**Background**

We make parts for small appliances and have our own tool room and assembly lines. We want a complete product to fill them: a robot vacuum cleaner for flats with mostly hard floors and a few low rugs. It picks up dry dust only. Owners want it to clean under sofas and along walls unattended, and to be simple to empty.

**Goals**

- 100,000 a year, at a factory cost of no more than 45 US dollars.
- Rigid body no more than 350 mm across and 80 mm high overall; mass no more than 2.5 kg.
- Room for at least 0.1 litre of dust, emptied without turning the robot over.
- Rated 7.4 V and 15 W, with 1.1 hours of cleaning per charge.
- Travel at 0.2 m/s or more, and cross door strips 10 mm high.
- Fan rated for at least 1,200 Pa.
- Reach dirt at least 5 mm beyond the body's flank.
- Tell a knock on the left, on the right and head-on apart.
- Stop at stairs, also in sunlight.
- No louder than 65 dB(A) at 1 m.

**Constraints**

- It takes our lithium-ion pack: 7.4 V, 2.6 Ah, 68 x 37 x 19 mm, 105 g. The owner must be able to change it with a screwdriver.
- It charges from our 12 V, 1 A adapter, with a 5.5 x 2.1 mm barrel plug, in under 5 hours.
- It obeys our existing infrared remote control, and has one start key on the robot.
- It must pass IEC 60335-2-2, and the battery installation must suit IEC 62133-2.
- Hair, grit and fine dust are normal. Owners must be able to clear hair from anything that turns on the floor.
- Tools are our largest outlay. Use a piece in several places where that works.

---

**What the floor asks of the wheels**

At the 2.5 kg limit the robot weighs 24.5 N. If most of it rests on two driven wheels, each carries about 11 N. I take carpet drag as 0.12 of the weight. With 60 mm tyres that is 0.12 x 24.5 / 2 x 0.03 = 0.044 N m a wheel. The tyres slip at about 11 x 0.7 x 0.03 = 0.23 N m, so no drive needs more than that.

The body is round, so that it can turn on the spot beside a chair leg. A D-shaped body reaches corners better, but its own corners catch when it turns. I reach the wall with bristles instead.

**Fitting bin, fan and battery into one disc**

The dust bin sits between the wheels, the fan behind it, and the battery and a caster in front. From the back of the fan to the front of the caster's well this chain takes about 250 mm. With the front sensor, the finger notch and the walls it fills 310 mm.

The battery could go beside the fan. That would move 105 g back by about 163 mm, and the centre of mass by 0.105 x 163 / 2.2 = 8 mm. I estimate that the centre lies only 11 mm ahead of the axle, so the nose would be nearly weightless. The battery stays in front. There is no rear support, so the controller must keep forward acceleration below 1 m/s²; braking loads the nose instead.

A tyre top at 60 mm, the wheel cover at 62.8 and the lid at 70 set the height. The raised ring round the start key reaches 71.4. A laser turret would map rooms better, but it stands on top of all this and costs a motor and a sensor. The price aim decides for a gyroscope and wheel counts. The same aim leaves out a driven brush roller, which would need another motor and gears. That gives up some pick-up on rugs.

**Driving without losing grip**

A worm could give 60:1 in one stage. At about 45 % efficiency, a 2 mN m motor would then give 0.054 N m, barely above carpet drag. Four spur stages give 32/13 x 33/13 x 36/13 x 35/10 = 60.6. At 95 % a stage they deliver 0.10 N m, which I rate at 0.08. The motor's 5,300 rpm becomes 87 rpm, or 0.27 m/s.

The bridge limits a jammed motor to 0.8 A. It takes 0.35 A at 2 mN m, so without losses that is 0.8 / 0.35 x 0.002 x 60.6 = 0.28 N m, or 29 N at the last gear's 9.6 mm pitch radius. On a tooth 4.2 wide, of module 0.6 and form factor 0.3, the stress is 38 MPa. Moist PA6 yields near 45 MPa, and lower when warm, so the tooth must be worked out hot before release, and the current limit cut if it fails. Wear needs a life test. Meshing gears alternate between acetal and PA6, and the motor carries a brass pinion.

The steel axle overhangs its outer bush by 7.8 mm to the middle of the wheel. The worst steady case is a sideways skid, with 11 N down and 0.7 x 11 = 7.7 N across at the tyre. The axle is weakest where it steps down to 3.7 mm, 5.6 mm short of the wheel's middle. There it sees (11 x 5.6 + 7.7 x 30) / 4.97 = 59 MPa. Doubled for the notch, that is 118 MPa, about half the fatigue limit of 304 stainless steel, 240 MPa. A hard landing needs a drop test.

Fixed wheels would lose the floor whenever the belly rides on a door strip. Each gearcase therefore swings on a 4 mm pin 55 mm ahead of the axle, and the wheel drops 20 mm. A tension spring pulls with 6.7 N on a horn 39 mm above the pin, which gives 6.7 x 39 / 55 = 4.8 N at the tyre. The weight exceeds that, so on flat floor the arm rests on its upper stop. A fully dropped wheel trips a switch.

**Carrying dust up and keeping it there**

Air enters a mouth 6.5 mm off the floor, rises into the bin, passes a mesh and a pleated filter, and leaves through the fan, a foam and slots in the belly. A bin drawn out at the rear would have to pass the fan, and would rub its seals each time. This one lifts out from under a hinged lid, and the shut lid keeps it down on two sponge seals.

Those seals are squeezed from 3 to 2.1 mm. At about 11 kPa over 1,030 mm² they push up with 11 N. After the leverage and weight of lid and bin, the two lid magnets must hold about 5 N between them. I want that tested early.

The bought blower is rated at 1,500 Pa. It hangs in rubber mounts for the sake of noise.

Two side brushes sweep dirt inward. Their tips reach 90 + 72 = 162 mm from the centre line, 7 past the flank. Each has a small brushed motor and a 36:1 train, for 150 rpm. They cannot reverse, so wound hair is cleared by hand after undoing one screw.

**Feeling furniture and seeing stairs**

One bumper spans the front on two slotted tabs. Behind it, two sprung arms each press a microswitch, so the pattern of the two tells left, right and head-on apart. After 3.5 mm the bumper meets the housing wall, which takes the blow instead of the switches.

Three infrared sensors look down near the rim. The front one is 33 mm ahead of the trailing caster's contact. From 0.27 m/s, a stop at 2 m/s² takes 18 mm, which leaves the controller about 50 ms. Just after reversing, the caster leads and only 17 mm remain, so the robot must set off slowly. The controller pulses the emitters and subtracts the dark reading, so that sunlight is not taken for floor.

**Shells, tools and shared pieces**

At 100,000 a year the plastics are injection moulded. The chassis is PC-ABS V0 because it encloses the battery and carries the power board, and the battery door matches it. Its pockets, bosses and ducts all face up or down, mostly with 0.6 or 1 degree of draft, so its mould needs no slides. The top housing is plain PC-ABS. The bumper does need slides: one to clear its screw bosses, and one for the hollow in each flank.

One brass pinion serves all four geared motors, one 2 x 18 pin serves both kinds of gearbox, and one flanged sleeve does three jobs. The wheel gearcases, their caps and their covers are handed and need six tools. That is the price of having both motors inboard and both pivots ahead of the axle.

**Wires, assembly and service**

Fan 1.1 A, wheels 0.5, brushes 0.3 and electronics 0.06 add up to 1.96 A, or 14.5 W. With wheels and brushes jammed and the fan running it is about 4 A. That does not blow the 5 A fuse, so the controller must cut off a jammed motor. Looms run beside the bin, outside the air path, with slack at the swinging arms. Each kind of lead has its own socket. The main switch cuts every drive; there is no separate emergency stop.

The chassis takes its sensors, caster and mouth first, then the wheel and brush drives, ducts, fan and boards. The top, with its lid and key, closes with six screws from below. The bumper then slides on from the front. Battery, door and brushes go on last. The caster's roller pin pulls out downward for cleaning.

**Check against the brief**

- Size: met, 310 mm across and 71.4 high, against 350 and 80.
- Mass: expected, 2.2 kg by estimate against 2.5; the pieces' masses must be added up.
- Dust: met, about 0.116 litre up to the baffle against 0.1, lifted out from above.
- Power and run time: 14.5 W against 15 rests on estimated currents, and must be measured before release. A new pack meets 1.1 h, with 2.6 / 1.96 = 1.3 h; one worn below 1.1 x 1.96 = 2.2 Ah does not, so the buyer must say how much wear counts.
- Speed: met, 0.27 m/s against 0.2.
- Door strips of 10 mm: missed by the sum if square-edged, and to be tested. The caster's skids and the mouth's ramps help, but the tyres must climb by grip. The edge meets them at arccos(20 / 30) = 48°, which needs a grip of tan 48° = 1.1 against my 0.7. A grippier tread or a slanting approach must be worked out first.
- Fan: met by its rating, 1,500 Pa against 1,200. Suction at the floor will be lower.
- Reach past the flank: 7 mm with straight bristles; to be tested with bent and worn ones.
- Knocks told apart: provided for; switching points to be tested.
- Stairs and sunlight: to be tested. No sensor looks behind, so the robot may back up only over floor that it has just crossed.
- Noise: to be tested.
- Pack and adapter: the pack fits behind a door with two screws. At 1 A it needs 2.6 h plus the taper, so under 5 h is expected.
- Remote and start key: provided; range through the tinted key to be tested.
- Hair: met for the side brushes and the roller, which come off. The drive wheels and the caster's fork do not; hair behind them must be picked out through the belly, which is to be tested. If that fails, they need fixings that owners can undo.
- Standards: to be tested.
- Cost: not costed; 45 US dollars must be shown before tools are ordered. Brushed motors, no turret, no roller and shared pieces serve it.

design.py (build123d, millimetres) builds the pieces and their assembly, and ends with product, the parts list, where each made piece names the folder of its shop programs. Its other words: bodies: what moves as one, the first standing still; joins: how the copies of a body hold; joints: a tree, each at 0 in the pose drawn; stops: copies that meet at the end of a range; couples: gears, screws, belts and cables; followers: pushed along until they touch; rolls: how it runs on the floor; springs: their two ends; cables: drawn only; order: each copy with the way it comes from, and how far; show: about six seconds of the product at work; along: threaded on before the wire is fixed; yearly: how many are made in a year; spec: the ratings, loads, sizes and flows of such a product; drives: what moves each axis; tools: tool points with their payload. Part 1 of 4:

FILE: design.py
"""Robot vacuum cleaner, 310 x 70, 7.4 V. Forward is +y; shells are built about the robot's upright axis."""

import functools
import math

from build123d import *


ADD, CUT = Mode.ADD, Mode.SUBTRACT
SIDES = (-1, 1)  # left, right
DRAFT, TALL_DRAFT, SHUT_OFF = 1.0, 0.6, 3.5
WALL, THIN_WALL = 2.5, 1.8

# Thread-forming screws: shank, length, head, head height; pilot, clearance hole and boss
SCREW, SMALL_SCREW, SWITCH_SCREW = (2.9, 9.5, 5.5, 2.4), (2.2, 6.5, 4.2, 1.8), (2, 10, 3.8, 1.6)
PILOT, CLEAR, BOSS, PILOT_DEPTH = 2.3, 3.3, 6.2, 8.5
SMALL_PILOT, SMALL_CLEAR, SMALL_BOSS, SMALL_DEPTH = 1.75, 2.5, 4.6, 5.8
PIN_D, PIN_L, PIN_TIGHT, PIN_SLIP, PIN_FREE = 2, 18, 1.98, 2.03, 2.15  # the gear pins are ISO 2338
SHORT_PIN_L, SOCKET_LEAD, BORE_LEAD = 8, 0.5, 0.3  # pins of the bin's handle and flap; lead-ins of pin sockets and of gear bores

# Body
BODY_R, NOSE_R, TOP_Z, SEAM_Z, STEP_Y = 155, 149, 70, 20, 24
CLEARANCE, FLOOR_Z, LIP_Z = 9, 12, 23
DECK_Z, CEILING_Z, RECESS_R = 66, 63, 140
REAR_SKIN = [(0, SEAM_Z), (BODY_R, SEAM_Z), (154.5, 66.5), (147.2, 69.9), (146.2, 69.9), (145.6, 69.4), (145, TOP_Z), (RECESS_R, TOP_Z), (RECESS_R - 0.1, DECK_Z), (0, DECK_Z)]
NOSE_SKIN = [(0, SEAM_Z), (NOSE_R, SEAM_Z), (148.5, 64.8), (147, 65.8), (RECESS_R - 0.04, 68.4), (RECESS_R - 0.1, DECK_Z), (0, DECK_Z)]
REAR_ROOM = [(0, SEAM_Z), (152.5, SEAM_Z), (152, 64.8, 1.5), (146.8, 67.1, 1.5), (142.4, 67.1), (142.2, CEILING_Z), (0, CEILING_Z)]
NOSE_ROOM = [(0, SEAM_Z), (146.5, SEAM_Z), (146, 62.4), (145, CEILING_Z), (0, CEILING_Z)]
REAR_BELLY = [(0, CLEARANCE), (143, CLEARANCE), (154.9, 18), (BODY_R, SEAM_Z), (0, SEAM_Z)]  # underside
NOSE_BELLY = [(0, CLEARANCE), (139, CLEARANCE), (146.1, 18), (146.2, SEAM_Z), (0, SEAM_Z)]
REAR_PAN = [(0, FLOOR_Z), (142, FLOOR_Z, 3), (150.2, 18.4), (150.3, SEAM_Z), (0, SEAM_Z)]
NOSE_PAN = [(0, FLOOR_Z), (137.6, FLOOR_Z, 3), (143.7, 19.6), (143.8, SEAM_Z), (0, SEAM_Z)]
NOTCH_Y, NOTCH_R, NOTCH_Z, END_BLEND = -122, 22.6, 63, 0.8
TOWERS, TOWER_Z, TOWER_BORE = [(114, 74), (124, -50), (42, -128)], 50, 7.2

# Lid, front panel and button
LID_R, LID_EDGE_Y, PANEL_EDGE_Y, LID_UNDER_Z, PANEL_UNDER_Z, EDGE_Z = 139.2, 85.3, 85.8, 67, 67.5, 69.3
BUTTON_Y, BUTTON_R, RING_R, DISH_Z, LENS_Y, LENS_D = 96, 14, 26.8, 69.6, 126, 3.5
RING_UNDER_Z, BUTTON_FLANGE_Z, BUTTON_TRAVEL, TACT_BODY, TACT_HEIGHT = 67.2, 66.9, 0.3, 3.5, 7
HINGE_X, HINGE_Y, HINGE_Z, HINGE_W, NECK_R, NECK_T, LID_OPEN = 72, 100, 64.5, 9, 18.1, 4, 105
FOOT_Z, FOOT_T, FOOT_YS = 62.1, 3.6, (66, 75)
PANEL_SCREWS, PANEL_SEAT_Z = [(38, 122), (56, 92), (92, 94)], 60
MAGNET_AT, MAGNET_D, MAGNET_T, STRIKER_D, STRIKER_T = (60, -112), 6, 3, 8, 0.8

# Bumper
BUMPER_END_Y, BUMPER_Z, BUMPER_TRAVEL, BUMPER_YAW = 29.5, 19.7, 3.5, 1.5
BUMPER_SECTION = [(152.5, BUMPER_Z), (BODY_R, BUMPER_Z), (154.5, 67.2), (147.3, 70.6), (146, 70.6), (145.5, 70.1), (145.5, 68.7), (146.8, 68.5), (152, 66, 1.5)]
SCOOP_ANGLE, SCOOP_SWEEP, SCOOP_Z, SCOOP_DEPTH, SCOOP_R = 29.5, 14, 48, 1.2, 28
STRIP_T, STRIP_R, STRIP_LEAD, STRIP_SCREW_R, STRIP_ANGLES, STRIP_BOSS_Z = 2, 150, 0.7, 152, (17, 78.5), 27
TAB_X, TAB_Y, TAB_W = 30, 131, 12
KEEPER_X, KEEPER_W, LEDGE_ANGLE, LEDGE_R, LEDGE_Z = 140.3, 7, 12.9, 151, BUMPER_Z - STRIP_T - 0.2
SLEEVE_D, SLEEVE_L, SLEEVE_FLANGE, SLEEVE_FLANGE_T = 5, 2.5, 9, 1.2
LEVER_R, LEVER_ANGLE, LEVER_SPAN, LEVER_Z, LEVER_H, LEVER_T, LEVER_EYE_T, LEVER_TIP_R = 133, 55, 13, 28, 6, 3, 2.2, 2
LEVER_SPRING_X, LEVER_SPRING_Y, LEVER_SWITCH_X, LEVER_PIP, LEVER_KNEE_X = 16, -2.5, 28, 3, 33
LEVER_BACK_Y, LEVER_STOP_X, LEVER_STOP_GAP, LEVER_STOP_Z = 5, 20, 0.9, 30  # the arm's outer edge, and the rib that it meets after 3 degrees
BUMPER_SPRING = dict(wire=0.45, outer=5, active_coils=10, free_length=19, fitted_length=14, ends="closed")
SWITCH_L, SWITCH_H, SWITCH_T, SWITCH_PITCH, SWITCH_HOLE_Y, SWITCH_HOLE_D, PEG_D = 12.8, 6.5, 5.8, 6.5, -5, 2.1, 1.9  # subminiature microswitch
PLUNGER_OUT, PLUNGER_IN, PLUNGER_TRAVEL = 3.5, 1.2, 3.2

# Wheel modules. Points of a gearcase are (y, z) of the robot, and its own z runs outboard
TRACK, WHEEL_R, WHEEL_W, RIM_R, TREAD_RIBS = 230, 30, 15, 26, 32
FLANGE_H, FLANGE_T, TYRE_STRETCH, TYRE_KEY = 1.5, 1.2, 0.6, (4, 1)
PIVOT, PIVOT_D, PIVOT_L, DROP = (55, 20), 4, 30, 21
CASE_X, CASE_SPLIT, CASE_W, CASE_WALL, CASE_RIM = 85, 11, 20.5, 2, 1
CASE_SCREWS = [(-10, 41), (36, 17.5), (50, 44)]
HORN_T, HORN_Z, EYE_R, EYE_T = 3.5, 59, 3.2, 3
BACKLASH, SHIFT = 0.1, 0.3
# module, teeth of the pinion and of the wheel, direction from the wheel to the pinion; from the axle to the motor
WHEEL_STAGES = [(0.6, 13, 32, 30), (0.6, 13, 33, -50), (0.5, 13, 36, 60), (0.5, 10, 35, -5)]
# underside of the wheel, top of the wheel, top of the pinion; from the axle to the motor
GEAR_LEVELS = [(13.8, 18, 18), (10.1, 13.3, 18.2), (6.6, 9.6, 13.6), (3.6, 6.1, 9.9)]
PIN_LEVELS = [3, 1, 1]
PINION_L, PINION_Z, SHAFT_KNURL = 3.6, 3, (2.01, 1.8)  # diameter and length of the knurl on a motor's shaft
MOTOR_D, MOTOR_L, BRUSH_MOTOR_L, MOTOR_HOLES, MOTOR_BOSS_D, MOTOR_SHAFT, TERMINAL_R = 24.4, 31, 18.4, 17, 6.4, 2, 9.5  # 370 and 310 cans
WHEEL_MOTOR_SCREW, BRUSH_MOTOR_SCREW, MOTOR_THREAD_L = (3, 5, 5.6, 2.4), (2, 4, 4, 1.6), 3.8  # ISO 7045, with a locking patch
BUSH_ID, BUSH_OD, BUSH_L, BUSH_ZS = 4, 7, 4, (5.5, 18.2)  # the outer bush stands proud of its cap, and takes the wheel's side thrust from the gear
AXLE_STEPS = [(3.95, 4.5, 9.7), (5.5, 9.7, 13.8), (4.6, 13.8, 17.4), (3.95, 17.9, 24.4), (3.7, 24.4, 33.5)]  # diameter, from, to: journal, collar, seat of the gear, journal, seat of the wheel
COVER_Z, COVER_ROOF_Z, ARCH_Z, STOP_T = 20, 53, 62.8, 1.8
COVER_EARS, ANCHOR_Y, ANCHOR_D = [(108, -39), (113.5, 47), (75, 58)], -26, 4.1
# Close wound with 1.5 N of initial tension: 6.7 N as fitted, 4.8 N at the tyre. Weight keeps the arm on its stop until the tyre slips
SUSPENSION_SPRING = dict(wire=0.6, outer=6, active_coils=60, free_length=46, fitted_length=83.3, ends="hooks")
ENCODER_D, ENCODER_T, DISC_D, DISC_T, DISC_GAP = 24, 1.0, 13, 2, 1.8

# Caster
CASTER_Y, TRAIL, ROLLER_R, ROLLER_W, FORK_R, FORK_Z, CASTER_WELL_R, CASTER_ROOF_Z = 114, 8, 9, 12, 17, 20, 18.1, 26
SKID_Y, SKID_Z, ROLLER_PIN_D, ROLLER_NECK = 13, 3.5, 3, 2.6
STEM_D, STEM_SEAT_D, STEM_HEAD_D, STEM_GROOVE_D, STEM_SEAT_Z, STEM_TOP_Z = 2.85, 4.2, 5.8, 2.3, 18.3, 37.2
STEM_BORE, THRUST_Z, CASTER_BOSS_Z = 3, 23.5, 35.3  # the stem's bore, which is greased, and its ends
CLIP_Z, CLIP_D, CLIP_T = CASTER_BOSS_Z + 0.5, 6, 0.6  # DIN 6799 2.3

# Side brushes. A brush gearbox is built about its output, with the first gear toward +x
BRUSH_X, BRUSH_Y, BRUSH_REACH, BRUSH_PARK = 90, 85, 72, 131  # the tips sweep 7 past the flank
BRUSH_STAGE = (0.5, 10, 60)  # module, pinion, wheel; twice
BRUSH_CASE_Z, BRUSH_COVER_Z, BRUSH_CASE_R, BRUSH_NOSE_Z, BRUSH_PIN_Z, BRUSH_WALL = 17.5, 27.3, 17.8, 13.7, 14, 1.6
BRUSH_EARS = [(-23, 0), (36.2, 10.8), (36.2, -10.8)]
BRUSH_GEAR_ZS = (19.7, 23.2, 23.8, 26.3)  # output gear, first gear
JOURNAL_D, HEX_AF, HEX_Z, HUB_D, HUB_Z, ARM_R, ARM_TOP_Z, HUB_TOP_Z = 6, 5, 8.6, 19, 5, 24, 8.4, 12.5
FELT_T, FELT_BORE = 1, 5.8
TUFT_ROOT_R, TUFT_ROOT_Z, TUFT_SLOPE = 18, 7.1, 7

# Air path
MOUTH_Y, MOUTH_SIZE, INLET_SIZE, MOUTH_Z, MOUTH_SEAT_Z, MOUTH_SCREWS = 38, (80, 15), (58, 13), 6.5, 10, [(47, 27), (47, 42)]
MOUTH_PLATE, MOUTH_RAMP = (53, 16.2, 52.2), 6  # half its width, rear and front edge; the run of its ramps
BLADE_Y, BLADE_L, BLADE_T, BLADE_HEAD = 25.5, 82, 1.2, (4.4, 1.4)
SEAL_T, SEAL_W, SEAL_GAP, COLLAR_Z = 3, 3.4, 2.1, 15  # seals and pads are airtight closed-cell EPDM sponge, 12 kPa when squeezed by a third
GASKET_T, GASKET_W, GASKET_BAR, GASKET_GAP = 2, 3, 5, 1.2
BIN_CORNERS = [(62, -52, 8), (62, 14, 8), (36.5, 14, 8), (36.5, 48.5, 6)]  # x, y, radius
BIN_Z, BIN_RIM_Z, BIN_STEP_Y, BIN_COVER_T, WELL_GAP, WELL_Z = COLLAR_Z + SEAL_GAP, 58.5, -20, 2, 2.6, 36
LATCH_Y, LATCH_Z, LATCH_W, LATCH_BARB, COVER_RIM = -14, 46.5, 26, 1.1, 1.9  # the latches are centred on the gasket's push
BIN_RIB_T, BIN_RIB_DEPTH, BIN_RIB_ROOT, BIN_RIB_TOP_Z = 1.5, 8, 0.5, LID_UNDER_Z - 0.7  # ribs of the bin's cover
BIN_RIB_L, BIN_RIB_YS, BIN_RIB_X, BIN_RIB_TAPER_YS = 110, (-50, -18, 9), 31, (11, 23)  # three run across, and a pair along
HANDLE_Y, HANDLE_Z, HANDLE_X, HANDLE_REACH, HANDLE_T = -12, 64.3, 43.7, 27, 3.6
FLAP_Y, FLAP_Z, FLAP_X, FLAP_T, BAFFLE_Z = 27, 55.6, 31.8, 1, 44
KNUCKLE_D, KNUCKLE_L, FLAP_PIN_X = 4.2, 6, 27.4
MESH_Y, MESH_W, MESH_FRAME_T, MESH_T, FILTER_SIZE, PLEATS = -21.8, 118.6, 2.4, 0.2, (115.8, 27.6, 12), 21
FILTER_RIM, MESH_KEY = 2, 1
OUTLET_Y, OUTLET_SIZE = -43.5, (64, 9)
CURB_Z, TONGUE, DUCT_Z, DUCT_EARS = 19, 1, 27, [(47, -42), (-47, -42), (0, -115)]
FAN_Y, FAN_TURN, FAN_R, FAN_CENTRE, FAN_H, VOLUTE_H, FAN_EYE_D, IMPELLER_R, SNOUT_X, SNOUT_W = -90, -15, 31, (-1.8, 1.1), 30, 20, 26, 25, 52, 16
FAN_Z, FAN_EARS, FAN_SEAT_Z, GROMMET_D, GROMMET_LIP = DUCT_Z + SEAL_GAP, [(-37, -9), (35, -3)], 35, 7, 0.6
EXHAUST_CORNERS, EXHAUST_EARS, EXHAUST_Z = [(50, -2), (74, -2), (90, 14), (90, 34), (50, 34)], [(70, 41), (60, -9)], 52
EXHAUST_CORNER_R, EXHAUST_FOAM_T, FOAM_INSET = 4, 5, 0.2
VENT_SLOTS = [(55, 2), (61, 2), (67, 2), (73, 4), (79, 10), (85, 16)]  # x and rear end, about the fan

# Battery, boards and sensors
BAY_X, BAY_Y, BAY_W, BAY_Z, WING_X, WING_W, WING_Z, DOOR_T, DOOR_SCREW_X = 40, 73.5, 40, 32, 51, 15, 13.5, 2, 45
BATTERY_SIZE, BATTERY_PLAY, BATTERY_X, BATTERY_PAD = (68, 37, 19), 0.6, 4.4, (56, 24)  # two 18650 cells side by side; the bay takes packs to 69 x 38
COUPLER_AT, COUPLER_SIZE = (-35.2, BAY_Y + 1.5), (6.5, 17, 10)
LEAD_SLOT_Y, LEAD_SLOT_W = BAY_Y - 13, 9  # the battery lead is threaded into the bay with its socket on
BOARD_T, MAIN_SIZE, MAIN_Y, MAIN_Z, MAIN_HOLES = 1.6, (130, 65), 90.5, 38, [(59, -27.5), (30, 15.5)]
POWER_ANGLE, POWER_R, POWER_Z, POWER_SIZE, POWER_HOLES = 222, 130, 24.5, (52, 38), [(-21.5, 12), (21.5, 12), (21.5, -14)]
JACK_AT, JACK_SIZE, SLIDER_AT, SLIDER_SIZE, SLIDER_TRAVEL = (-8, 24), (9, 14, 11), (8, 19), (12.7, 6.7, 6.5), 3
JACK_PINS = [(0, -13.7, 0), (0, -7.7, 0), (-4.7, -10.7, 90)]  # from its face: x, y, turn of the flat pin
KEY_BOARD_R, KEY_BOARD_Z, KEY_HOLE_X, KEY_TONGUE = 23.5, 58, 19.5, (16, 35)
CLIFF_R, CLIFF_PLACES, CLIFF_Z, DOME_SIZE, DOME_Z, DOME_WALL = 138.7, [(23, 0), (90, 0), (157, 180)], 24, (14, 9.2), 16.2, 1.1
CLIFF_SCREW_X, CLIFF_BOARD, CLIFF_BOARD_T, SHADE_SIZE, SHADE_T = 12, (-17, 16, 9), 1.0, (7, 11), 1.5
# Keyed sockets and the holes that leads are soldered into, each on its own board. JST VH and XH carry the supply, PH the motors, ZH the 3.3 V signals
MAIN_SOCKETS = {"power": (-46.5, -27), "fan": (46.5, -27), "left wheel": (-31, -27), "right wheel": (31, -27), "key": (0, -27), "left drop": (-61, -18), "right drop": (61, -18),
                "left brush": (-61, -8), "right brush": (61, -8), "left bump": (-60, 18.5), "right bump": (60, 18.5), "left cliff": (-48, 27.5), "right cliff": (48, 27.5), "front cliff": (10, 27.5)}
POWER_SOCKETS, VH_HEIGHT, XH_HEIGHT, PH_HEIGHT, ZH_HEIGHT, SH_HEIGHT = {"battery": (-18, -13.5), "main": (9, -14)}, 11, 7, 6, 4.5, 4.3
KEY_LEAD, ENCODER_LEAD, CLIFF_LEAD = (0, -17), (0, 8.6), (-14, 0)


# ---------------------------------------------------------------- sketches and features

def polar(r, angle):
    return r * math.cos(math.radians(angle)), r * math.sin(math.radians(angle))


def paired(points):
    """Left and right of each point, the left ones first."""
    return [(side * x, y) for side in SIDES for x, y in points]


def spots(frame, points):
    """Where the points of a frame lie in plan."""
    return [tuple((frame * Pos(*p)).position)[:2] for p in points]


def rect(x0, x1, y0, y1, r=0):
    with BuildSketch() as s:
        with Locations(((x0 + x1) / 2, (y0 + y1) / 2)):
            RectangleRounded(abs(x1 - x0), abs(y1 - y0), r) if r else Rectangle(abs(x1 - x0), abs(y1 - y0))
    return s.sketch


def centred(size, y=0, r=0, grow=0):
    return rect(-size[0] / 2 - grow, size[0] / 2 + grow, y - size[1] / 2 - grow, y + size[1] / 2 + grow, r)


def discs(points, d):
    with BuildSketch() as s:
        with Locations(*points):
            Circle(d / 2)
    return s.sketch


def disc(d):
    return discs([(0, 0)], d)


def hexagon(flats):
    with BuildSketch() as s:
        RegularPolygon(flats / 2, 6, major_radius=False)
    return s.sketch


def outline(corners, r=0):
    """A polygon through (x, y) or (x, y, corner radius)."""
    with BuildSketch() as s:
        Polygon(*[c[:2] for c in corners], align=None)
        for c in corners:
            if radius := (c[2] if len(c) > 2 else r):
                fillet(s.vertices().sort_by_distance((*c[:2], 0))[0], radius)
    return s.sketch


def belt(circles):
    """The outline of a band drawn anticlockwise round circles (x, y, r)."""
    ways = [math.degrees(math.atan2(b[1] - a[1], b[0] - a[0]) - math.acos((a[2] - b[2]) / math.dist(a[:2], b[:2]))) for a, b in zip(circles, circles[1:] + circles[:1])]
    on = lambda c, angle: Vector(c[:2]) + Vector(polar(c[2], angle))
    with BuildSketch() as s:
        with BuildLine():
            for k, c in enumerate(circles):
                ThreePointArc(on(c, ways[k - 1]), on(c, ways[k - 1] + (ways[k] - ways[k - 1]) % 360 / 2), on(c, ways[k]))
                Line(on(c, ways[k]), on(circles[(k + 1) % len(circles)], ways[k]))
        make_face()
    return s.sketch


def slot(a, b, width):
    return belt([(*a, width / 2), (*b, width / 2)])


def grown(sketch, amount):
    with BuildSketch() as s:
        add(sketch)
        offset(amount=amount)
    return s.sketch


def merged(*sketches, less=()):
    with BuildSketch() as s:
        add(list(sketches))
        for hole in less:
            add(hole, mode=CUT)
    return s.sketch


def both(sketch):
    """A sketch of the right side, with its twin on the left."""
    return [sketch, sketch.mirror(Plane.YZ)]


def pad(sketches, wide, narrow, draft=DRAFT, mode=ADD):
    """Extrudes sketches from the height wide to the height narrow, with draft."""
    faces = [Pos(0, 0, wide) * f for s in (sketches if isinstance(sketches, list) else [sketches]) for f in s.faces()]
    return extrude([f if f.normal_at().Z * (narrow - wide) > 0 else -f for f in faces], abs(narrow - wide), taper=draft, mode=mode)


def holes(points, d, mouth, end):
    """Cored holes."""
    pad(discs(points, d), mouth, end, 0, CUT)


def lead_ins(points, d, mouth, way, size):
    """Chamfers at the mouths of holes of diameter d; way is 1 if they run upward, else -1."""
    pad(discs(points, d + 2 * size), mouth, mouth + way * (size + 0.1), 45, CUT)


def pilots(points, d, mouth, end):
    """Deep pilot holes, drafted so that they have the size d where the thread bites."""
    pad(discs(points, d + 0.08), mouth, end, TALL_DRAFT, CUT)


def bosses(points, d, root, tip, mode=ADD):
    """Drafted bosses, or sockets, of diameter d at their tips."""
    pad(discs(points, d + 2 * abs(tip - root) * math.tan(math.radians(TALL_DRAFT))), root, tip, TALL_DRAFT, mode)


def turned(profile, at=(0, 0), mode=ADD):
    """Revolves a profile of (r, z) about the upright through at."""
    return revolve(Pos(*at) * Plane.XZ.location * outline(profile).face(), Axis((*at, 0), (0, 0, 1)), mode=mode)


def across(sketch, x0, x1, mode=ADD):
    """Extrudes a sketch of (y, z) along x."""
    return extrude([Plane.YZ.offset(x0).location * f for f in sketch.faces()], abs(x1 - x0), dir=(math.copysign(1, x1 - x0), 0, 0), mode=mode)


def along(sketch, y0, y1, mode=ADD):
    """Extrudes a sketch of (x, z) along y."""
    return extrude([Plane.XZ.offset(-y0).location * f for f in sketch.faces()], abs(y1 - y0), dir=(0, math.copysign(1, y1 - y0), 0), mode=mode)


def fence(inside, thick, top):
    """A drafted wall on the chassis floor round an outline; thick at its top."""
    with BuildPart() as p:
        pad(grown(inside, thick + (top - FLOOR_Z) * math.tan(math.radians(TALL_DRAFT))), FLOOR_Z, top, TALL_DRAFT)
        pad(inside, top, FLOOR_Z, TALL_DRAFT, CUT)
    return p.part


def duct_wall(plan):
    """The lower part of a duct; its tongue enters the hood."""
    with BuildPart() as p:
        add(fence(plan, 2, CURB_Z))
        pad(merged(grown(plan, TONGUE - 0.05), less=[plan]), CURB_Z, CURB_Z + TONGUE, 0)
    return p.part


def ears(points, toward, d=BOSS + 1):
    """Screw ears that reach from each point to the wall at its partner."""
    return [slot(a, b, d) for a, b in zip(points, toward)]


def stepped(nose, rear, y, lean):
    """A round body whose rear, behind y, is larger than its nose; the step leans back by lean."""
    with BuildPart() as p:
        turned(rear)
        split(bisect_by=Plane((0, y, SEAM_Z), z_dir=(0, *polar(1, lean))), keep=Keep.BOTTOM)
        turned(nose)
    return p.part


def blend_ends(shell, profile, y):
    """Rounds the edges where a shell's side wall and chamfer end at the gap; profile is their three corners (r, z)."""
    middles = [((a[0] + b[0]) / 2, (a[1] + b[1]) / 2) for a, b in zip(profile, profile[1:])]
    fillet([shell.edges().sort_by_distance((side * math.sqrt(r * r - y * y), y, z))[0] for r, z in middles for side in SIDES], END_BLEND)


def teeth(module, count, shift, tip=1.0):
    """Involute spur teeth, 20 degrees, with a tooth on +x."""
    pitch, pressure = module * count / 2, math.radians(20)
    base, top, root = pitch * math.cos(pressure), pitch + module * (tip + shift), pitch - module * (1.25 - shift)
    involute = lambda a: math.tan(a) - a
    thick = module * (math.pi / 2 + 2 * shift * math.tan(pressure)) - BACKLASH / 2
    half = lambda r: math.degrees(thick / 2 / pitch + involute(pressure) - involute(math.acos(min(base / r, 1))))
    foot = max(base, root)
    flank = [foot, foot + 0.45 * (top - foot), top]
    edges = []
    for k in range(count):
        a, step = 360 * k / count, 360 / count
        for way in SIDES:
            edges.append(Edge.make_three_point_arc(*[polar(r, a + way * half(r)) for r in flank]))
            if foot > root:
                edges.append(Edge.make_line(polar(root, a + way * half(foot)), polar(foot, a + way * half(foot))))
        edges.append(Edge.make_three_point_arc(*[polar(top, a + way * half(top)) for way in (-1, 0, 1)]))
        edges.append(Edge.make_three_point_arc(polar(root, a + half(foot)), polar(root, a + step / 2), polar(root, a + step - half(foot))))
    return Face(Wire(edges))


def meshed(turn, pinion, wheel, way):
    """How a wheel is turned to mesh with a pinion that is turned by turn; way points from the pinion to the wheel."""
    return way + 180 + 180 / wheel - (turn - way) * pinion / wheel


# ---------------------------------------------------------------- places worked out from the sizes

FLIP = Rot(180, 0, 0)
SHAFTS = [(0, WHEEL_R)]  # axle, third, second and first gear, motor
for _module, _pinion, _wheel, _way in WHEEL_STAGES:
    SHAFTS.append(tuple(a + b for a, b in zip(SHAFTS[-1], polar(_module * (_pinion + _wheel) / 2, _way))))
AXLE_AT, MOTOR_AT, GEAR_PINS = SHAFTS[0], SHAFTS[-1], SHAFTS[1:-1]
MOTOR_SCREWS = [(MOTOR_AT[0], MOTOR_AT[1] + way * MOTOR_HOLES / 2) for way in SIDES]
CASE_R = 13
CASE_TOP_Z = SHAFTS[1][1] + CASE_R
SPRING_X = CASE_X + CASE_SPLIT + EYE_T / 2
BRUSH_CENTRES = BRUSH_STAGE[0] * (BRUSH_STAGE[1] + BRUSH_STAGE[2]) / 2
BRUSH_SEAT_Z = BRUSH_COVER_Z - THIN_WALL
BRUSH_MOTOR_SCREWS = [(0, way * MOTOR_HOLES / 2) for way in SIDES]
LEVER_TIP = polar(BUMPER_SECTION[0][0] - 0.1 - LEVER_TIP_R, 90 - LEVER_SPAN)
LEVER_TIP = (LEVER_TIP[0], LEVER_TIP[1] - LEVER_R)
LEVER_SEAT_Z = LEVER_Z - SLEEVE_L / 2
BIN_STEP_Z, BIN_COVER_Z = DUCT_Z + SEAL_GAP, BIN_RIM_Z + GASKET_GAP
STRIP_SCREWS = paired([polar(STRIP_SCREW_R, a) for a in STRIP_ANGLES])
FAN_FRAME = Pos(0, FAN_Y) * Rot(0, 0, FAN_TURN)
SNOUT_Y = FAN_CENTRE[1] + FAN_R
POWER_FRAME = Rot(0, 0, POWER_ANGLE - 90) * Pos(0, POWER_R)
CLIFF_FRAMES = [Pos(*polar(CLIFF_R, a)) * Rot(0, 0, a + 90 + turn) for a, turn in CLIFF_PLACES]
CLIFF_SCREWS = [spots(f, [(CLIFF_SCREW_X, 0)])[0] for f in CLIFF_FRAMES]
MAIN_POSTS = paired([(x, MAIN_Y + y) for x, y in MAIN_HOLES])
KEY_POSTS = paired([(KEY_HOLE_X, BUTTON_Y)])
DOOR_POSTS, TAB_POSTS = paired([(DOOR_SCREW_X, BAY_Y)]), paired([(TAB_X, TAB_Y)])
DUCT_POSTS, POWER_POSTS = DUCT_EARS + spots(FAN_FRAME, EXHAUST_EARS), spots(POWER_FRAME, POWER_HOLES)
FOOT_SCREWS = paired([(HINGE_X, y) for y in FOOT_YS])


def horn_y(z):
    """Where the back of the horn stands at the height z when the wheel has dropped."""
    return PIVOT[0] - (z - PIVOT[1]) * math.tan(math.radians(DROP)) - HORN_T / 2 / math.cos(math.radians(DROP))


DROP_SWITCH_AT = (CASE_X + 1.5, horn_y(COVER_ROOF_Z + SWITCH_T / 2) - 1.1, COVER_ROOF_Z + SWITCH_T / 2)
BUMP_SWITCH_AT = (LEVER_SWITCH_X, -LEVER_PIP - 0.05 - PLUNGER_OUT)


def switch_pegs(x, y):
    return [(x + way * SWITCH_PITCH / 2, y + SWITCH_HOLE_Y) for way in SIDES]


def case_frame(side):
    return Plane((side * CASE_X, 0, 0), x_dir=(0, side, 0), z_dir=(side, 0, 0)).location


def in_case(side, point, z, turn=0):
    return case_frame(side) * Pos(side * point[0], point[1], z) * Rot(0, 0, turn if side > 0 else 180 - turn)


def brush_frame(side):
    return Pos(side * BRUSH_X, BRUSH_Y) * Rot(0, 0, 90 + side * 90)


def lever_frame(side, z=0):
    """At a bumper arm's pivot: x along the rim toward the nose, y outward. The right arm lies upside down."""
    angle = 90 - side * (90 - LEVER_ANGLE)
    return Pos(*polar(LEVER_R, angle), z) * Rot(0, 0, angle - 90) * Rot(0, 180 * (side > 0), 0)


OUTER_BRUSH_POSTS, INNER_BRUSH_POSTS = ([s for side in SIDES for s in spots(brush_frame(side), places)] for places in (BRUSH_EARS[:1], BRUSH_EARS[1:]))
LEVER_PIVOTS = [spots(lever_frame(side), [(0, 0)])[0] for side in SIDES]
SWITCH_POSTS = [spots(lever_frame(side), switch_pegs(*BUMP_SWITCH_AT))[0] for side in SIDES]


# ---------------------------------------------------------------- plans that several pieces share

@functools.cache
def bin_plan(grow=0):
    plan = outline(BIN_CORNERS + [(-x, y, r) for x, y, r in reversed(BIN_CORNERS)])
    return grown(plan, grow) if grow else plan


def hood_plan():
    """Inside of the right wheel cover, over the gearcase and the motor."""
    inner, outer = CASE_X - 1.5, CASE_X + CASE_W + 1.5
    return outline([(69, 19), (inner, 19), (inner, -32), (outer, -32), (outer, 62), (inner, 62), (inner, 51.5), (69, 51.5)], 2.6)


def arch_plan(grow=0):
    """Inside of the right wheel cover, round the tyre."""
    return rect((TRACK - WHEEL_W) / 2 - 1.6 - grow, (TRACK + WHEEL_W) / 2 + 1.8 + grow, -WHEEL_R - 2.6 - grow, WHEEL_R + 2.6 + grow)


def pivot_blocks():
    return [rect(x, x + way * 4, PIVOT[0] - 3.4, PIVOT[0] + 4.5) for way, x in zip(SIDES, (CASE_X - 0.5, CASE_X + CASE_W + 0.5))]


def mouth_plan(grow=0):
    x, rear, front = MOUTH_PLATE
    return rect(-x - grow, x + grow, rear - grow, front + grow, 5 + grow)


def duct_plan():
    return rect(-40, 40, -108, BIN_STEP_Y - 5, 6)


def exhaust_plan():
    return outline(EXHAUST_CORNERS, EXHAUST_CORNER_R)


def key_board_plan(grow=0):
    return merged(disc(2 * (KEY_BOARD_R + grow)), rect(-KEY_TONGUE[0] / 2 - grow, KEY_TONGUE[0] / 2 + grow, 0, KEY_TONGUE[1] + grow, 2))


def radial(angle, width, r0, r1):
    return Rot(0, 0, angle) * rect(r0, r1, -width / 2, width / 2)


# ---------------------------------------------------------------- chassis

def chassis_pan():
    return stepped(NOSE_PAN, REAR_PAN, STEP_Y - WALL, -2)


def tab_pockets(grow=0):
    return both(rect(TAB_X - TAB_W / 2 - 2 - grow, TAB_X + TAB_W / 2 + 2 + grow, TAB_Y - 10.5 - grow, BODY_R, 2 + grow))


def battery_guides():
    """Ribs that locate the pack, with a lead-in from below."""
    end, flank = (size / 2 + BATTERY_PLAY for size in BATTERY_SIZE[:2])
    ribs = [rect(x - 0.9, x + 0.9, way * flank, way * BAY_W) for x in (-20, 20) for way in SIDES] + [rect(end, BAY_X, 9.5, 11.3), rect(-end - 1.8, -end, 8, BAY_W)]
    with BuildPart() as p:
        pad(ribs, BAY_Z, WING_Z, TALL_DRAFT)
        pad(rect(-end - 0.65, end + 0.65, -flank - 0.65, flank + 0.65), WING_Z, WING_Z + 4, 12, CUT)
    return Pos(BATTERY_X, BAY_Y) * p.part


def chassis_pockets():
    """All that opens downward: battery bay, caster well, screw towers, sensor shafts, bumper pockets and ports."""
    with BuildPart() as p:
        pad(centred((2 * BAY_X, BAY_W), BAY_Y, 3), CLEARANCE, BAY_Z)
        add(battery_guides(), mode=CUT)
        pad(centred((2 * WING_X, WING_W), BAY_Y, 3), CLEARANCE, WING_Z)
        pad(discs([(0, CASTER_Y)], 2 * CASTER_WELL_R), CLEARANCE, CASTER_ROOF_Z)
        bosses([(0, CASTER_Y)], STEM_BORE + 4, CASTER_ROOF_Z, THRUST_Z, CUT)
        pad(merged(mouth_plan(0.2), centred((8, 2.4), MOUTH_PLATE[1])), CLEARANCE, MOUTH_SEAT_Z)  # with room for the mouth's gate
        pad(discs(paired(TOWERS), TOWER_BORE + 1.4), CLEARANCE, TOWER_Z - WALL)
        pad([f * centred(DOME_SIZE, 0, 1.7, 0.4) for f in CLIFF_FRAMES], CLEARANCE, CLIFF_Z)
        pad(tab_pockets(), CLEARANCE, SEAM_Z)
        pad(centred(INLET_SIZE, MOUTH_Y, 2, 0.1), CLEARANCE, COLLAR_Z)
        pad(discs(paired([(BRUSH_X, BRUSH_Y)]), HUB_D + 3), CLEARANCE, BRUSH_CASE_Z - 0.3)
    return p.part


def battery_lead_slot():
    with BuildPart() as p:
        pad(rect(-BAY_X - 5, -BAY_X + 2.5, LEAD_SLOT_Y - LEAD_SLOT_W / 2, LEAD_SLOT_Y + LEAD_SLOT_W / 2), BAY_Z + WALL + 1, FLOOR_Z + 2, SHUT_OFF)
    return p.part


def chassis_lip():
    with BuildPart() as p:
        turned([(REAR_PAN[3][0], SEAM_Z), (152.3, SEAM_Z), (152.1, LIP_Z), (150.4, LIP_Z)])
        split(bisect_by=Plane((0, STEP_Y - 5, SEAM_Z), z_dir=(0, *polar(1, 5))), keep=Keep.BOTTOM)
    with BuildPart() as q:
        turned([(NOSE_PAN[3][0], SEAM_Z), (NOSE_BELLY[3][0], SEAM_Z), (146, LIP_Z), (143.9, LIP_Z)])
        split(bisect_by=Plane((0, STEP_Y + 1, SEAM_Z), z_dir=(0, *polar(1, -5))), keep=Keep.TOP)
    return [p.part, q.part]


def bumper_ledges():
    """The ends of the bumper slide on these."""
    with BuildPart() as p:
        pad(both(radial(LEDGE_ANGLE, KEEPER_W, 143, LEDGE_R)), LEDGE_Z, LEDGE_Z - WALL)
    return p.part


def keeper_notches():
    """Room over the ledges for the bumper's keepers."""
    with BuildPart() as p:
        pad(both(rect(KEEPER_X - 4.5, LEDGE_R - 2, STEP_Y - 0.8, BUMPER_END_Y + KEEPER_W + 5.6)), LIP_Z + 0.5, LEDGE_Z, SHUT_OFF)
    return p.part


def tab_roofs():
    with BuildPart() as p:
        pad(tab_pockets(WALL), FLOOR_Z, SEAM_Z + WALL)
        turned([(0, FLOOR_Z), (139, FLOOR_Z), (145, 19), (145, LIP_Z), (0, LIP_Z)], mode=Mode.INTERSECT)
    return p.part


def sensor_shafts():
    with BuildPart() as p:
        pad([f * centred(DOME_SIZE, 0, 3.5, 2.3) for f in CLIFF_FRAMES], FLOOR_Z, CLIFF_Z)
        bosses(CLIFF_SCREWS, SMALL_BOSS + 2, FLOOR_Z, CLIFF_Z)
        bosses(OUTER_BRUSH_POSTS, BOSS, FLOOR_Z, BRUSH_SEAT_Z)
        turned([(0, FLOOR_Z), (139, FLOOR_Z), (145.6, 19), (145.4, BRUSH_COVER_Z), (0, BRUSH_COVER_Z)], mode=Mode.INTERSECT)
    return p.part


def wheel_curb():
    """The seat of the right wheel cover, with the lower halves of the pivot's bearings."""
    with BuildPart() as p:
        pad([grown(hood_plan(), THIN_WALL + 0.2), arch_plan(THIN_WALL + 0.2)], FLOOR_Z, COVER_Z)
        bosses(COVER_EARS, BOSS + 1, FLOOR_Z, COVER_Z)
        pad([hood_plan(), arch_plan()], COVER_Z, FLOOR_Z, mode=CUT)
        pad(rect(64, 72, 22, 46), COVER_Z, FLOOR_Z, mode=CUT)
        pad(pivot_blocks(), FLOOR_Z, COVER_Z)
        pad([rect(x - 1.5, x + 1.5, PIVOT[0] - 1, PIVOT[0] + 1) for x in (CASE_X - 5.5, CASE_X + CASE_W + 5.5)], FLOOR_Z, COVER_Z)  # end stops of the pin
        across(discs([PIVOT], PIVOT_D + 0.15), CASE_X + (CASE_W - PIVOT_L) / 2 - 0.2, CASE_X + (CASE_W + PIVOT_L) / 2 + 0.2, CUT)
    return p.part


def bin_well():
    with BuildPart() as p:
        add(fence(bin_plan(WELL_GAP - 0.5), THIN_WALL, WELL_Z - 0.3))
        pad(rect(-43, 43, -70, -45), WELL_Z, CURB_Z, mode=CUT)
        pad(rect(-41, 41, -70, -45), CURB_Z, FLOOR_Z, mode=CUT)
        pad(rect(-33, 33, 45, 60), WELL_Z, FLOOR_Z, mode=CUT)
    return p.part


def lever_seats():
    """Pivot post, switch posts and spring seat of the left bumper arm, about its pivot."""
    back = LEVER_SPRING_Y - BUMPER_SPRING["fitted_length"]
    pegs, seat = switch_pegs(*BUMP_SWITCH_AT), LEVER_Z - SWITCH_T / 2
    with BuildPart() as p:
        bosses([(0, 0)], BOSS + 1, FLOOR_Z, LEVER_SEAT_Z)
        bosses(pegs[:1], SMALL_BOSS, FLOOR_Z, seat)
        holes(pegs[:1], 0.8 * SWITCH_SCREW[0], seat, seat + SWITCH_T - SWITCH_SCREW[1] - 1.5)
        bosses(pegs[1:], 3.6, FLOOR_Z, seat)
        pad(discs(pegs[1:], PEG_D), seat, LEVER_Z, 0)
        pad(rect(LEVER_SPRING_X - 4.6, LEVER_SPRING_X + 4.6, back - 2.2, back + 6), FLOOR_Z, LEVER_Z + 3, TALL_DRAFT)
        pad(rect(LEVER_SPRING_X - 2.7, LEVER_SPRING_X + 2.7, back - 0.03, back + 9), LEVER_Z + 3, FLOOR_Z, TALL_DRAFT, CUT)
        pad(rect(LEVER_SPRING_X - 0.9, LEVER_SPRING_X + 0.9, back - 1, back + 5), FLOOR_Z, LEVER_Z - 2.6, TALL_DRAFT)
    return p.part


def lever_stops():
    """Ribs on the rim. While the bumper is off, they keep its arms clear of the top housing and their springs loaded."""
    rib = rect(LEVER_STOP_X - THIN_WALL / 2, LEVER_STOP_X + THIN_WALL / 2, LEVER_BACK_Y + LEVER_STOP_GAP, NOSE_R - LEVER_R)
    with BuildPart() as p:
        pad(both(lever_frame(-1) * rib), FLOOR_Z, LEVER_STOP_Z, TALL_DRAFT)
        turned([(0, FLOOR_Z), (139, FLOOR_Z), (145.6, 19), (145.4, LEVER_STOP_Z), (0, LEVER_STOP_Z)], mode=Mode.INTERSECT)
    return p.part


def port_plans(grow=0):
    """Where the charging socket and the main switch pass the rear wall."""
    return [POWER_FRAME * rect(x - w / 2 - grow, x + w / 2 + grow, 18, 27) for x, w in ((JACK_AT[0], JACK_SIZE[0] + 2), (SLIDER_AT[0], SLIDER_SIZE[0]))]


def port_sills():
    with BuildPart() as p:
        pad(port_plans(0.4), SEAM_Z, POWER_Z + BOARD_T - 0.3, SHUT_OFF)
        turned([(151.6, SEAM_Z), (154.8, SEAM_Z), (154.6, 30), (151.8, 30)], mode=Mode.INTERSECT)
    return p.part


def chassis_humps():
    """Battery bay, caster well, screw towers, and the collars of the inlet and the brushes."""
    with BuildPart() as p:
        pad(centred((2 * BAY_X, BAY_W), BAY_Y, 5, WALL), FLOOR_Z, BAY_Z + WALL)
        pad(centred((2 * WING_X, WING_W), BAY_Y, 5, 2), FLOOR_Z, WING_Z + WALL)
        pad(discs([(0, CASTER_Y)], 2 * (CASTER_WELL_R + THIN_WALL)), FLOOR_Z, CASTER_ROOF_Z + WALL)
        bosses([(0, CASTER_Y)], STEM_BORE + 5, CASTER_ROOF_Z + WALL, CASTER_BOSS_Z)
        bosses(DOOR_POSTS, BOSS, WING_Z + WALL, WING_Z + PILOT_DEPTH + 2)
        pad(discs(paired(TOWERS), TOWER_BORE + 5.2), FLOOR_Z, TOWER_Z)
        pad(centred(INLET_SIZE, MOUTH_Y, 5, 3), FLOOR_Z, COLLAR_Z)
        pad(discs(paired([(BRUSH_X, BRUSH_Y)]), HUB_D + 7), FLOOR_Z, BRUSH_CASE_Z - 0.3)
    return p.part


def chassis_bosses():
    with BuildPart() as p:
        bosses(DUCT_POSTS, BOSS + 1, FLOOR_Z, CURB_Z)
        bosses(MAIN_POSTS, BOSS, FLOOR_Z, MAIN_Z)
        bosses(POWER_POSTS, BOSS, FLOOR_Z, POWER_Z)
        bosses(INNER_BRUSH_POSTS, BOSS, FLOOR_Z, BRUSH_SEAT_Z)
        bosses(TAB_POSTS, BOSS, SEAM_Z + WALL, SEAM_Z + PILOT_DEPTH + 2)
        bosses(paired(MOUTH_SCREWS), SMALL_BOSS, FLOOR_Z, MOUTH_SEAT_Z + SMALL_DEPTH + 1.2)
    return p.part


def chassis_ribs():
    """Rests for the bin, bulkheads with a notch for the looms, and stiffeners."""
    with BuildPart() as p:
        pad(both(rect(25, 26.8, -14, 22)), FLOOR_Z, BIN_Z)
        pad(both(rect(63, 120, -51, -48.8)), FLOOR_Z, WELL_Z - 4, TALL_DRAFT)
        pad(both(rect(70.5, 77.5, -53, -47)), WELL_Z, FLOOR_Z, mode=CUT)
        pad([radial(a, 1.8, 114, 146) for a in (-100, -80)] + [s for y in (-24, -6, 12) for s in both(rect(125.4, math.sqrt(146 ** 2 - y ** 2), y - 0.9, y + 0.9))], FLOOR_Z, 15.2)
        pad(rect(-38, 38, -129, -127), FLOOR_Z, CURB_Z + 3)
    return p.part


def chassis_holes():
    with BuildPart() as p:
        wheel_gap = merged(rect(CASE_X - 1, CASE_X + CASE_W + 1, -20, 50, 2), arch_plan(-0.6))
        vents = [s for x, y in VENT_SLOTS for s in both(FAN_FRAME * slot((x, y), (x, 30), 3))]  # exhaust on the right; on the left, cooling for the charger
        pad(both(wheel_gap) + vents, CLEARANCE, FLOOR_Z)
        pad(rect(-35, 35, -75, -35, 3), CLEARANCE, CLEARANCE + 0.4, 0)  # rating label's recess
        pad(discs(paired(TOWERS), CLEAR), TOWER_Z, TOWER_Z - WALL, 0)
        bosses([(0, CASTER_Y)], STEM_BORE, CASTER_BOSS_Z, THRUST_Z)
        for points, mouth in ((paired(COVER_EARS), COVER_Z), (DUCT_POSTS, CURB_Z), (MAIN_POSTS, MAIN_Z), (POWER_POSTS, POWER_Z), (INNER_BRUSH_POSTS, BRUSH_SEAT_Z), (LEVER_PIVOTS, LEVER_SEAT_Z)):
            pad(discs(points, PILOT + 0.08), mouth, min(mouth - PILOT_DEPTH, max(FLOOR_Z + 1, mouth - 13)), TALL_DRAFT)
        pad(discs(OUTER_BRUSH_POSTS, PILOT + 0.08), BRUSH_SEAT_Z, BRUSH_SEAT_Z - PILOT_DEPTH, TALL_DRAFT)  # shorter, over the slope of the belly
        for points, mouth in ((DOOR_POSTS, WING_Z), (TAB_POSTS, SEAM_Z)):
            pad(discs(points, PILOT), mouth, mouth + PILOT_DEPTH, 0)
        pad(discs(CLIFF_SCREWS, SMALL_PILOT), CLIFF_Z, CLIFF_Z - SMALL_DEPTH, 0)
        pad(discs(paired(MOUTH_SCREWS), SMALL_PILOT), MOUTH_SEAT_Z, MOUTH_SEAT_Z + SMALL_DEPTH, 0)
    return p.part


def exhaust_curb():
    """With a sill under the fan's outlet."""
    x = EXHAUST_CORNERS[0][0]
    with BuildPart() as p:
        add(duct_wall(exhaust_plan()))
        pad(rect(x - 1.9, x - 0.1, SNOUT_Y - SNOUT_W - 1.2, SNOUT_Y - 2.5), CURB_Z, FAN_Z - 0.2, TALL_DRAFT)
    return FAN_FRAME * p.part


def make_chassis():
    curb, seats = wheel_curb(), lever_frame(-1) * lever_seats()
    with BuildPart() as p:
        add(stepped(NOSE_BELLY, REAR_BELLY, STEP_Y, -2))
        add(chassis_pan(), mode=CUT)
        add([*chassis_lip(), port_sills(), bumper_ledges(), tab_roofs(), sensor_shafts(), lever_stops()])
        add(chassis_humps())
        add([bin_well(), curb, curb.mirror(Plane.YZ), seats, seats.mirror(Plane.YZ), duct_wall(duct_plan()), exhaust_curb()])
        add([chassis_bosses(), chassis_ribs()])
        add([chassis_pockets(), battery_lead_slot(), keeper_notches()], mode=CUT)
        add(chassis_holes(), mode=CUT)
    return p.part


# ---------------------------------------------------------------- top housing, lid and front panel

def housing_room():
    return stepped(NOSE_ROOM, REAR_ROOM, STEP_Y - WALL, TALL_DRAFT)


def housing_wells():
    """All that sinks into the deck: bin well, finger notch, seats of the panel, the magnets and the hinges."""
    with BuildPart() as p:
        pad(bin_plan(WELL_GAP), DECK_Z, WELL_Z)
        turned([(0, NOTCH_Z), (NOTCH_R - 5.5, NOTCH_Z), (NOTCH_R - 1.6, 66.5, 6), (NOTCH_R - 0.3, TOP_Z - 0.5), (NOTCH_R + 0.5, TOP_Z + 0.1), (NOTCH_R + 0.5, TOP_Z + 1), (0, TOP_Z + 1)], (0, NOTCH_Y))
        pad(discs(paired(PANEL_SCREWS), BOSS + 0.8), DECK_Z, PANEL_SEAT_Z)
        pad(discs(paired([MAGNET_AT]), MAGNET_D + 0.1), DECK_Z, DECK_Z - MAGNET_T, 0)
        pad(both(rect(HINGE_X - HINGE_W / 2 - 0.4, HINGE_X + HINGE_W / 2 + 0.4, FOOT_YS[0] - 5, HINGE_Y + 7.8)), DECK_Z, CEILING_Z - 1.5)
        for side in SIDES:
            cradle = merged(discs([(HINGE_Y, HINGE_Z)], PIN_FREE), rect(HINGE_Y - PIN_FREE / 2, HINGE_Y + PIN_FREE / 2, HINGE_Z, DECK_Z))
            across(cradle, side * HINGE_X - PIN_L / 2 - 0.3, side * HINGE_X + PIN_L / 2 + 0.3)
    return p.part


def wall_notches():
    """Notches in the lower edge: for the bumper's arms and bosses, the socket and the switch."""
    with BuildPart() as p:
        pad(both(radial(LEVER_ANGLE + LEVER_SPAN, 13.6, 142.6, 151)), SEAM_Z, LEVER_Z + LEVER_H / 2 + 1, SHUT_OFF)
        pad([s for a in STRIP_ANGLES for s in both(radial(a, 13.4, 142.8, 151))], SEAM_Z, STRIP_BOSS_Z + 1, SHUT_OFF)
        for plan, size in zip(port_plans(0.7), (JACK_SIZE, SLIDER_SIZE)):
            pad(plan, SEAM_Z, POWER_Z + BOARD_T + size[2] + 0.6, SHUT_OFF)
    return p.part


def make_top_housing():
    with BuildPart() as p:
        add(stepped(NOSE_SKIN, REAR_SKIN, STEP_Y, TALL_DRAFT))
        blend_ends(p, REAR_SKIN[1:4], STEP_Y)
        add(housing_room(), mode=CUT)
        # inside
        pad(bin_plan(WELL_GAP + 2.2), CEILING_Z, WELL_Z)
        pad([s for a in (-28, -42, -56) for s in both(radial(a, 1.6, 84, 141))], CEILING_Z, CEILING_Z - 6)
        pad([s for a in (0, -14, -28, -58, -84) for s in both(radial(a, 1.8, 148.5, 153.2))], 64.8, LIP_Z + 6, TALL_DRAFT)
        turned([(0, NOTCH_Z - WALL), (NOTCH_R - 4.5, NOTCH_Z - WALL), (NOTCH_R + 0.6, 65), (NOTCH_R + 1.8, 68), (0, 68)], (0, NOTCH_Y))
        pad(discs([(0, NOTCH_Y)], 2 * NOTCH_R + 6) & disc(2 * (RECESS_R - 0.1)), DECK_Z, TOP_Z, 0, CUT)
        bosses(paired(TOWERS), BOSS, CEILING_Z, TOWER_Z)
        pad(discs(paired(PANEL_SCREWS), BOSS + 4.6), CEILING_Z, PANEL_SEAT_Z - WALL)
        pad(discs(paired([MAGNET_AT]), MAGNET_D + 3.4), CEILING_Z, DECK_Z - MAGNET_T - 1.6)
        pad(both(rect(HINGE_X - 11, HINGE_X + 11, HINGE_Y - 2.6, HINGE_Y + 2.6)), CEILING_Z, CEILING_Z - 1.3)
        pad(both(rect(DROP_SWITCH_AT[0] - 4, DROP_SWITCH_AT[0] + 4, DROP_SWITCH_AT[1] - 3.4, DROP_SWITCH_AT[1] - 1.6)), CEILING_Z, COVER_ROOF_Z + SWITCH_T + 0.2)  # keep the drop switches on their pegs
        add([housing_wells(), wall_notches()], mode=CUT)
        pad(Pos(0, BUTTON_Y) * key_board_plan(0.8), CEILING_Z, DECK_Z, 0, CUT)
        pilots(paired(TOWERS), PILOT, TOWER_Z, TOWER_Z + PILOT_DEPTH + 3)
        holes(paired(PANEL_SCREWS), CLEAR, PANEL_SEAT_Z, PANEL_SEAT_Z - WALL)
    return p.part

def lid_disc(under):
    """The disc that lid and panel are cut from: a rounded edge above, a low rim below."""
    return [(0, under), (LID_R - 2.2, under), (LID_R - 2.1, DECK_Z), (LID_R - 0.2, DECK_Z), (LID_R, EDGE_Z - 1.7), (LID_R, EDGE_Z), (LID_R - 0.05, TOP_Z, 0.6), (0, TOP_Z)]


def make_lid():
    gap = PANEL_EDGE_Y - LID_EDGE_Y
    with BuildPart() as p:
        turned(lid_disc(LID_UNDER_Z))
        # the front edge is undercut to clear the panel as the lid rises
        across(outline([(LID_EDGE_Y - 1.4, DECK_Z), (LID_R + 1, DECK_Z), (LID_R + 1, TOP_Z), (LID_EDGE_Y - 0.3, TOP_Z), (LID_EDGE_Y, EDGE_Z)]), -LID_R, LID_R, CUT)
        turned([(0, DECK_Z), (RING_R + gap + 1.4, DECK_Z), (RING_R + gap, EDGE_Z), (RING_R + gap + 0.3, TOP_Z), (0, TOP_Z)], (0, BUTTON_Y), CUT)
        # underside
        ribs = [*both(rect(84, 85.4, -95, 55)), rect(-110, 110, -70.7, -69.3), rect(-60, 60, 56, 57.4)]
        pad(ribs, LID_UNDER_Z, DECK_Z + 0.3)
        bosses(FOOT_SCREWS, BOSS, LID_UNDER_Z, FOOT_Z)
        pilots(FOOT_SCREWS, PILOT, FOOT_Z, FOOT_Z + SCREW[1] - FOOT_T + 0.5)
        pad(discs(paired([MAGNET_AT]), STRIKER_D + 2.8), LID_UNDER_Z, LID_UNDER_Z - 0.7)
        holes(paired([MAGNET_AT]), STRIKER_D + 0.2, LID_UNDER_Z - 0.7, LID_UNDER_Z)
    return p.part


def make_front_panel():
    ring = [(BUTTON_R + 0.3, RING_UNDER_Z), (22.2, RING_UNDER_Z), (23.4, 68.6), (RING_R - 1.9, 68.6), (RING_R - 1.7, DECK_Z), (RING_R - 0.1, DECK_Z), (RING_R, EDGE_Z), (RING_R - 0.05, TOP_Z),
            (24.8, 71.4, 2), (23, 71.4, 2), (21.2, DISH_Z, 3), (BUTTON_R + 0.3, DISH_Z)]
    with BuildPart() as p:
        turned(lid_disc(PANEL_UNDER_Z))
        across(outline([(-LID_R - 1, DECK_Z), (PANEL_EDGE_Y + 0.1, DECK_Z), (PANEL_EDGE_Y, EDGE_Z), (PANEL_EDGE_Y + 0.2, TOP_Z), (-LID_R - 1, TOP_Z)]), -LID_R - 1, LID_R + 1, CUT)
        pad(rect(-106, 106, PANEL_EDGE_Y + 0.2, PANEL_EDGE_Y + 1.8), PANEL_UNDER_Z, DECK_Z)
        holes([(0, BUTTON_Y)], 2 * RING_R - 2, TOP_Z, DECK_Z)
        turned(ring, (0, BUTTON_Y))
        holes([(0, LENS_Y)], LENS_D + 0.06, TOP_Z, PANEL_UNDER_Z)
        # stops of the open lid, keepers of its pins, and bosses
        pad(both(rect(HINGE_X - HINGE_W / 2 - 1, HINGE_X + HINGE_W / 2 + 1, PANEL_EDGE_Y, PANEL_EDGE_Y + 3)), DECK_Z, HINGE_Z + NECK_T / 2, 0, CUT)
        pad([s for way in SIDES for s in both(rect(HINGE_X + way * (HINGE_W / 2 + 0.6), HINGE_X + way * (PIN_L / 2 - 0.2), HINGE_Y - 0.9, HINGE_Y + 0.9))], PANEL_UNDER_Z, HINGE_Z + PIN_FREE / 2)
        bosses(paired(PANEL_SCREWS), BOSS, PANEL_UNDER_Z, PANEL_SEAT_Z)
        bosses(KEY_POSTS, SMALL_BOSS, RING_UNDER_Z, KEY_BOARD_Z + BOARD_T)
        pilots(paired(PANEL_SCREWS), PILOT, PANEL_SEAT_Z, PANEL_SEAT_Z + PILOT_DEPTH - 0.5)
        holes(KEY_POSTS, SMALL_PILOT, KEY_BOARD_Z + BOARD_T, RING_UNDER_Z + 0.4)
    return p.part


def make_button():
    """Rides on its switch, captive under the ring. Tinted, so that the remote control's light reaches the receiver."""
    stem, flange, under = KEY_BOARD_Z + BOARD_T + TACT_HEIGHT, BUTTON_FLANGE_Z, TOP_Z - THIN_WALL
    with BuildPart() as p:
        turned([(0, under), (1.2, under), (1.25, stem), (1.85, stem), (1.85, stem - 1.7), (2.1, stem - 2), (2.9, stem - 2), (2.95, under, 0.4), (BUTTON_R - 1.7, under, 0.6), (BUTTON_R - 1.6, flange - 1.2), (BUTTON_R + 2, flange - 1.2),
                (BUTTON_R + 1.95, flange), (BUTTON_R, flange), (BUTTON_R - 0.05, TOP_Z - 0.4), (BUTTON_R - 0.8, TOP_Z), (0, TOP_Z)])
    return p.part


def make_indicator_lens():
    tip = KEY_BOARD_Z + BOARD_T + 2
    with BuildPart() as p:
        turned([(0, tip), (1.4, tip), (1.5, PANEL_UNDER_Z - 1), (2.8, PANEL_UNDER_Z - 1), (2.75, PANEL_UNDER_Z), (LENS_D / 2, PANEL_UNDER_Z), (LENS_D / 2, TOP_Z, 0.9), (0, TOP_Z)])
    return p.part


def make_hinge_arm():
    """A cranked arm about its pin: x forward, y up."""
    foot, lead = FOOT_Z - HINGE_Z, Rot(0, 0, LID_OPEN - 90)
    bow = merged(disc(2 * NECK_R + NECK_T) & rect(-25, 25, -25, foot), less=[disc(2 * NECK_R - NECK_T), lead * rect(NECK_T / 2, 25, -25, 25)])
    crank = merged(bow, lead * rect(-NECK_T / 2, NECK_T / 2, -NECK_R, 0), rect(FOOT_YS[0] - 3.6 - HINGE_Y, 1 - NECK_R, foot - FOOT_T, foot))
    with BuildPart() as p:
        pad([crank, disc(5.6)], 0, HINGE_W / 2, TALL_DRAFT)
        mirror(about=Plane.XY)
        holes([(0, 0)], PIN_TIGHT, HINGE_W / 2, -HINGE_W / 2)
        along(discs([(y - HINGE_Y, 0) for y in FOOT_YS], CLEAR), foot, foot - FOOT_T, CUT)
    return p.part


def make_striker():
    with BuildPart() as p:
        pad(disc(STRIKER_D), 0, STRIKER_T, 0)
    return p.part


# ---------------------------------------------------------------- bumper

def scoop():
    """The long hollow with round ends in the right side."""
    centre = BODY_R - 0.3 - SCOOP_DEPTH + SCOOP_R
    section = Plane.XZ.location * (discs([(centre, SCOOP_Z)], 2 * SCOOP_R) & rect(0, centre, SCOOP_Z - SCOOP_R / 2, SCOOP_Z + SCOOP_R / 2)).face()
    with BuildPart() as p:
        revolve(Rot(0, 0, -SCOOP_SWEEP / 2) * section, Axis.Z, SCOOP_SWEEP)
        for way in SIDES:
            revolve(Rot(0, 0, way * SCOOP_SWEEP / 2) * section, Axis((*polar(centre, way * SCOOP_SWEEP / 2), 0), (0, 0, -way)), 30)
    return Rot(0, 0, SCOOP_ANGLE) * p.part


def make_bumper():
    with BuildPart() as p:
        turned(BUMPER_SECTION)
        split(bisect_by=Plane((0, BUMPER_END_Y - 0.3, BUMPER_Z), z_dir=(0, *polar(1, -TALL_DRAFT))), keep=Keep.TOP)
        blend_ends(p, BUMPER_SECTION[1:4], BUMPER_END_Y)
        add([scoop(), scoop().mirror(Plane.YZ)], mode=CUT)
        pad(discs(STRIP_SCREWS, SMALL_BOSS - 0.1), STRIP_BOSS_Z, BUMPER_Z, TALL_DRAFT)
        holes(STRIP_SCREWS, SMALL_PILOT, BUMPER_Z, BUMPER_Z + SMALL_DEPTH)
    return p.part


def strip_lead():
    """The bevel by which the strip passes under the top housing, between its screws."""
    with BuildPart() as p:
        turned([(STRIP_R - 2, BUMPER_Z), (STRIP_R, BUMPER_Z - STRIP_LEAD), (STRIP_R + 2, BUMPER_Z)])
        split(bisect_by=Plane((0, 0, BUMPER_Z), z_dir=(*polar(1, STRIP_ANGLES[0] + 92), 0.2)), keep=Keep.TOP)
        split(bisect_by=Plane((TAB_X + TAB_W / 2 + 1, 0, BUMPER_Z), z_dir=(1, 0, 0.2)), keep=Keep.TOP)
    with BuildPart() as q:
        turned([(STRIP_R - 2, BUMPER_Z), (STRIP_R, BUMPER_Z - STRIP_LEAD), (STRIP_R + 2, BUMPER_Z)])
        along(outline([(-22, BUMPER_Z), (-21.6, BUMPER_Z - 2), (21.6, BUMPER_Z - 2), (22, BUMPER_Z)]), 0, BODY_R, Mode.INTERSECT)
    return [p.part, p.part.mirror(Plane.YZ), q.part]
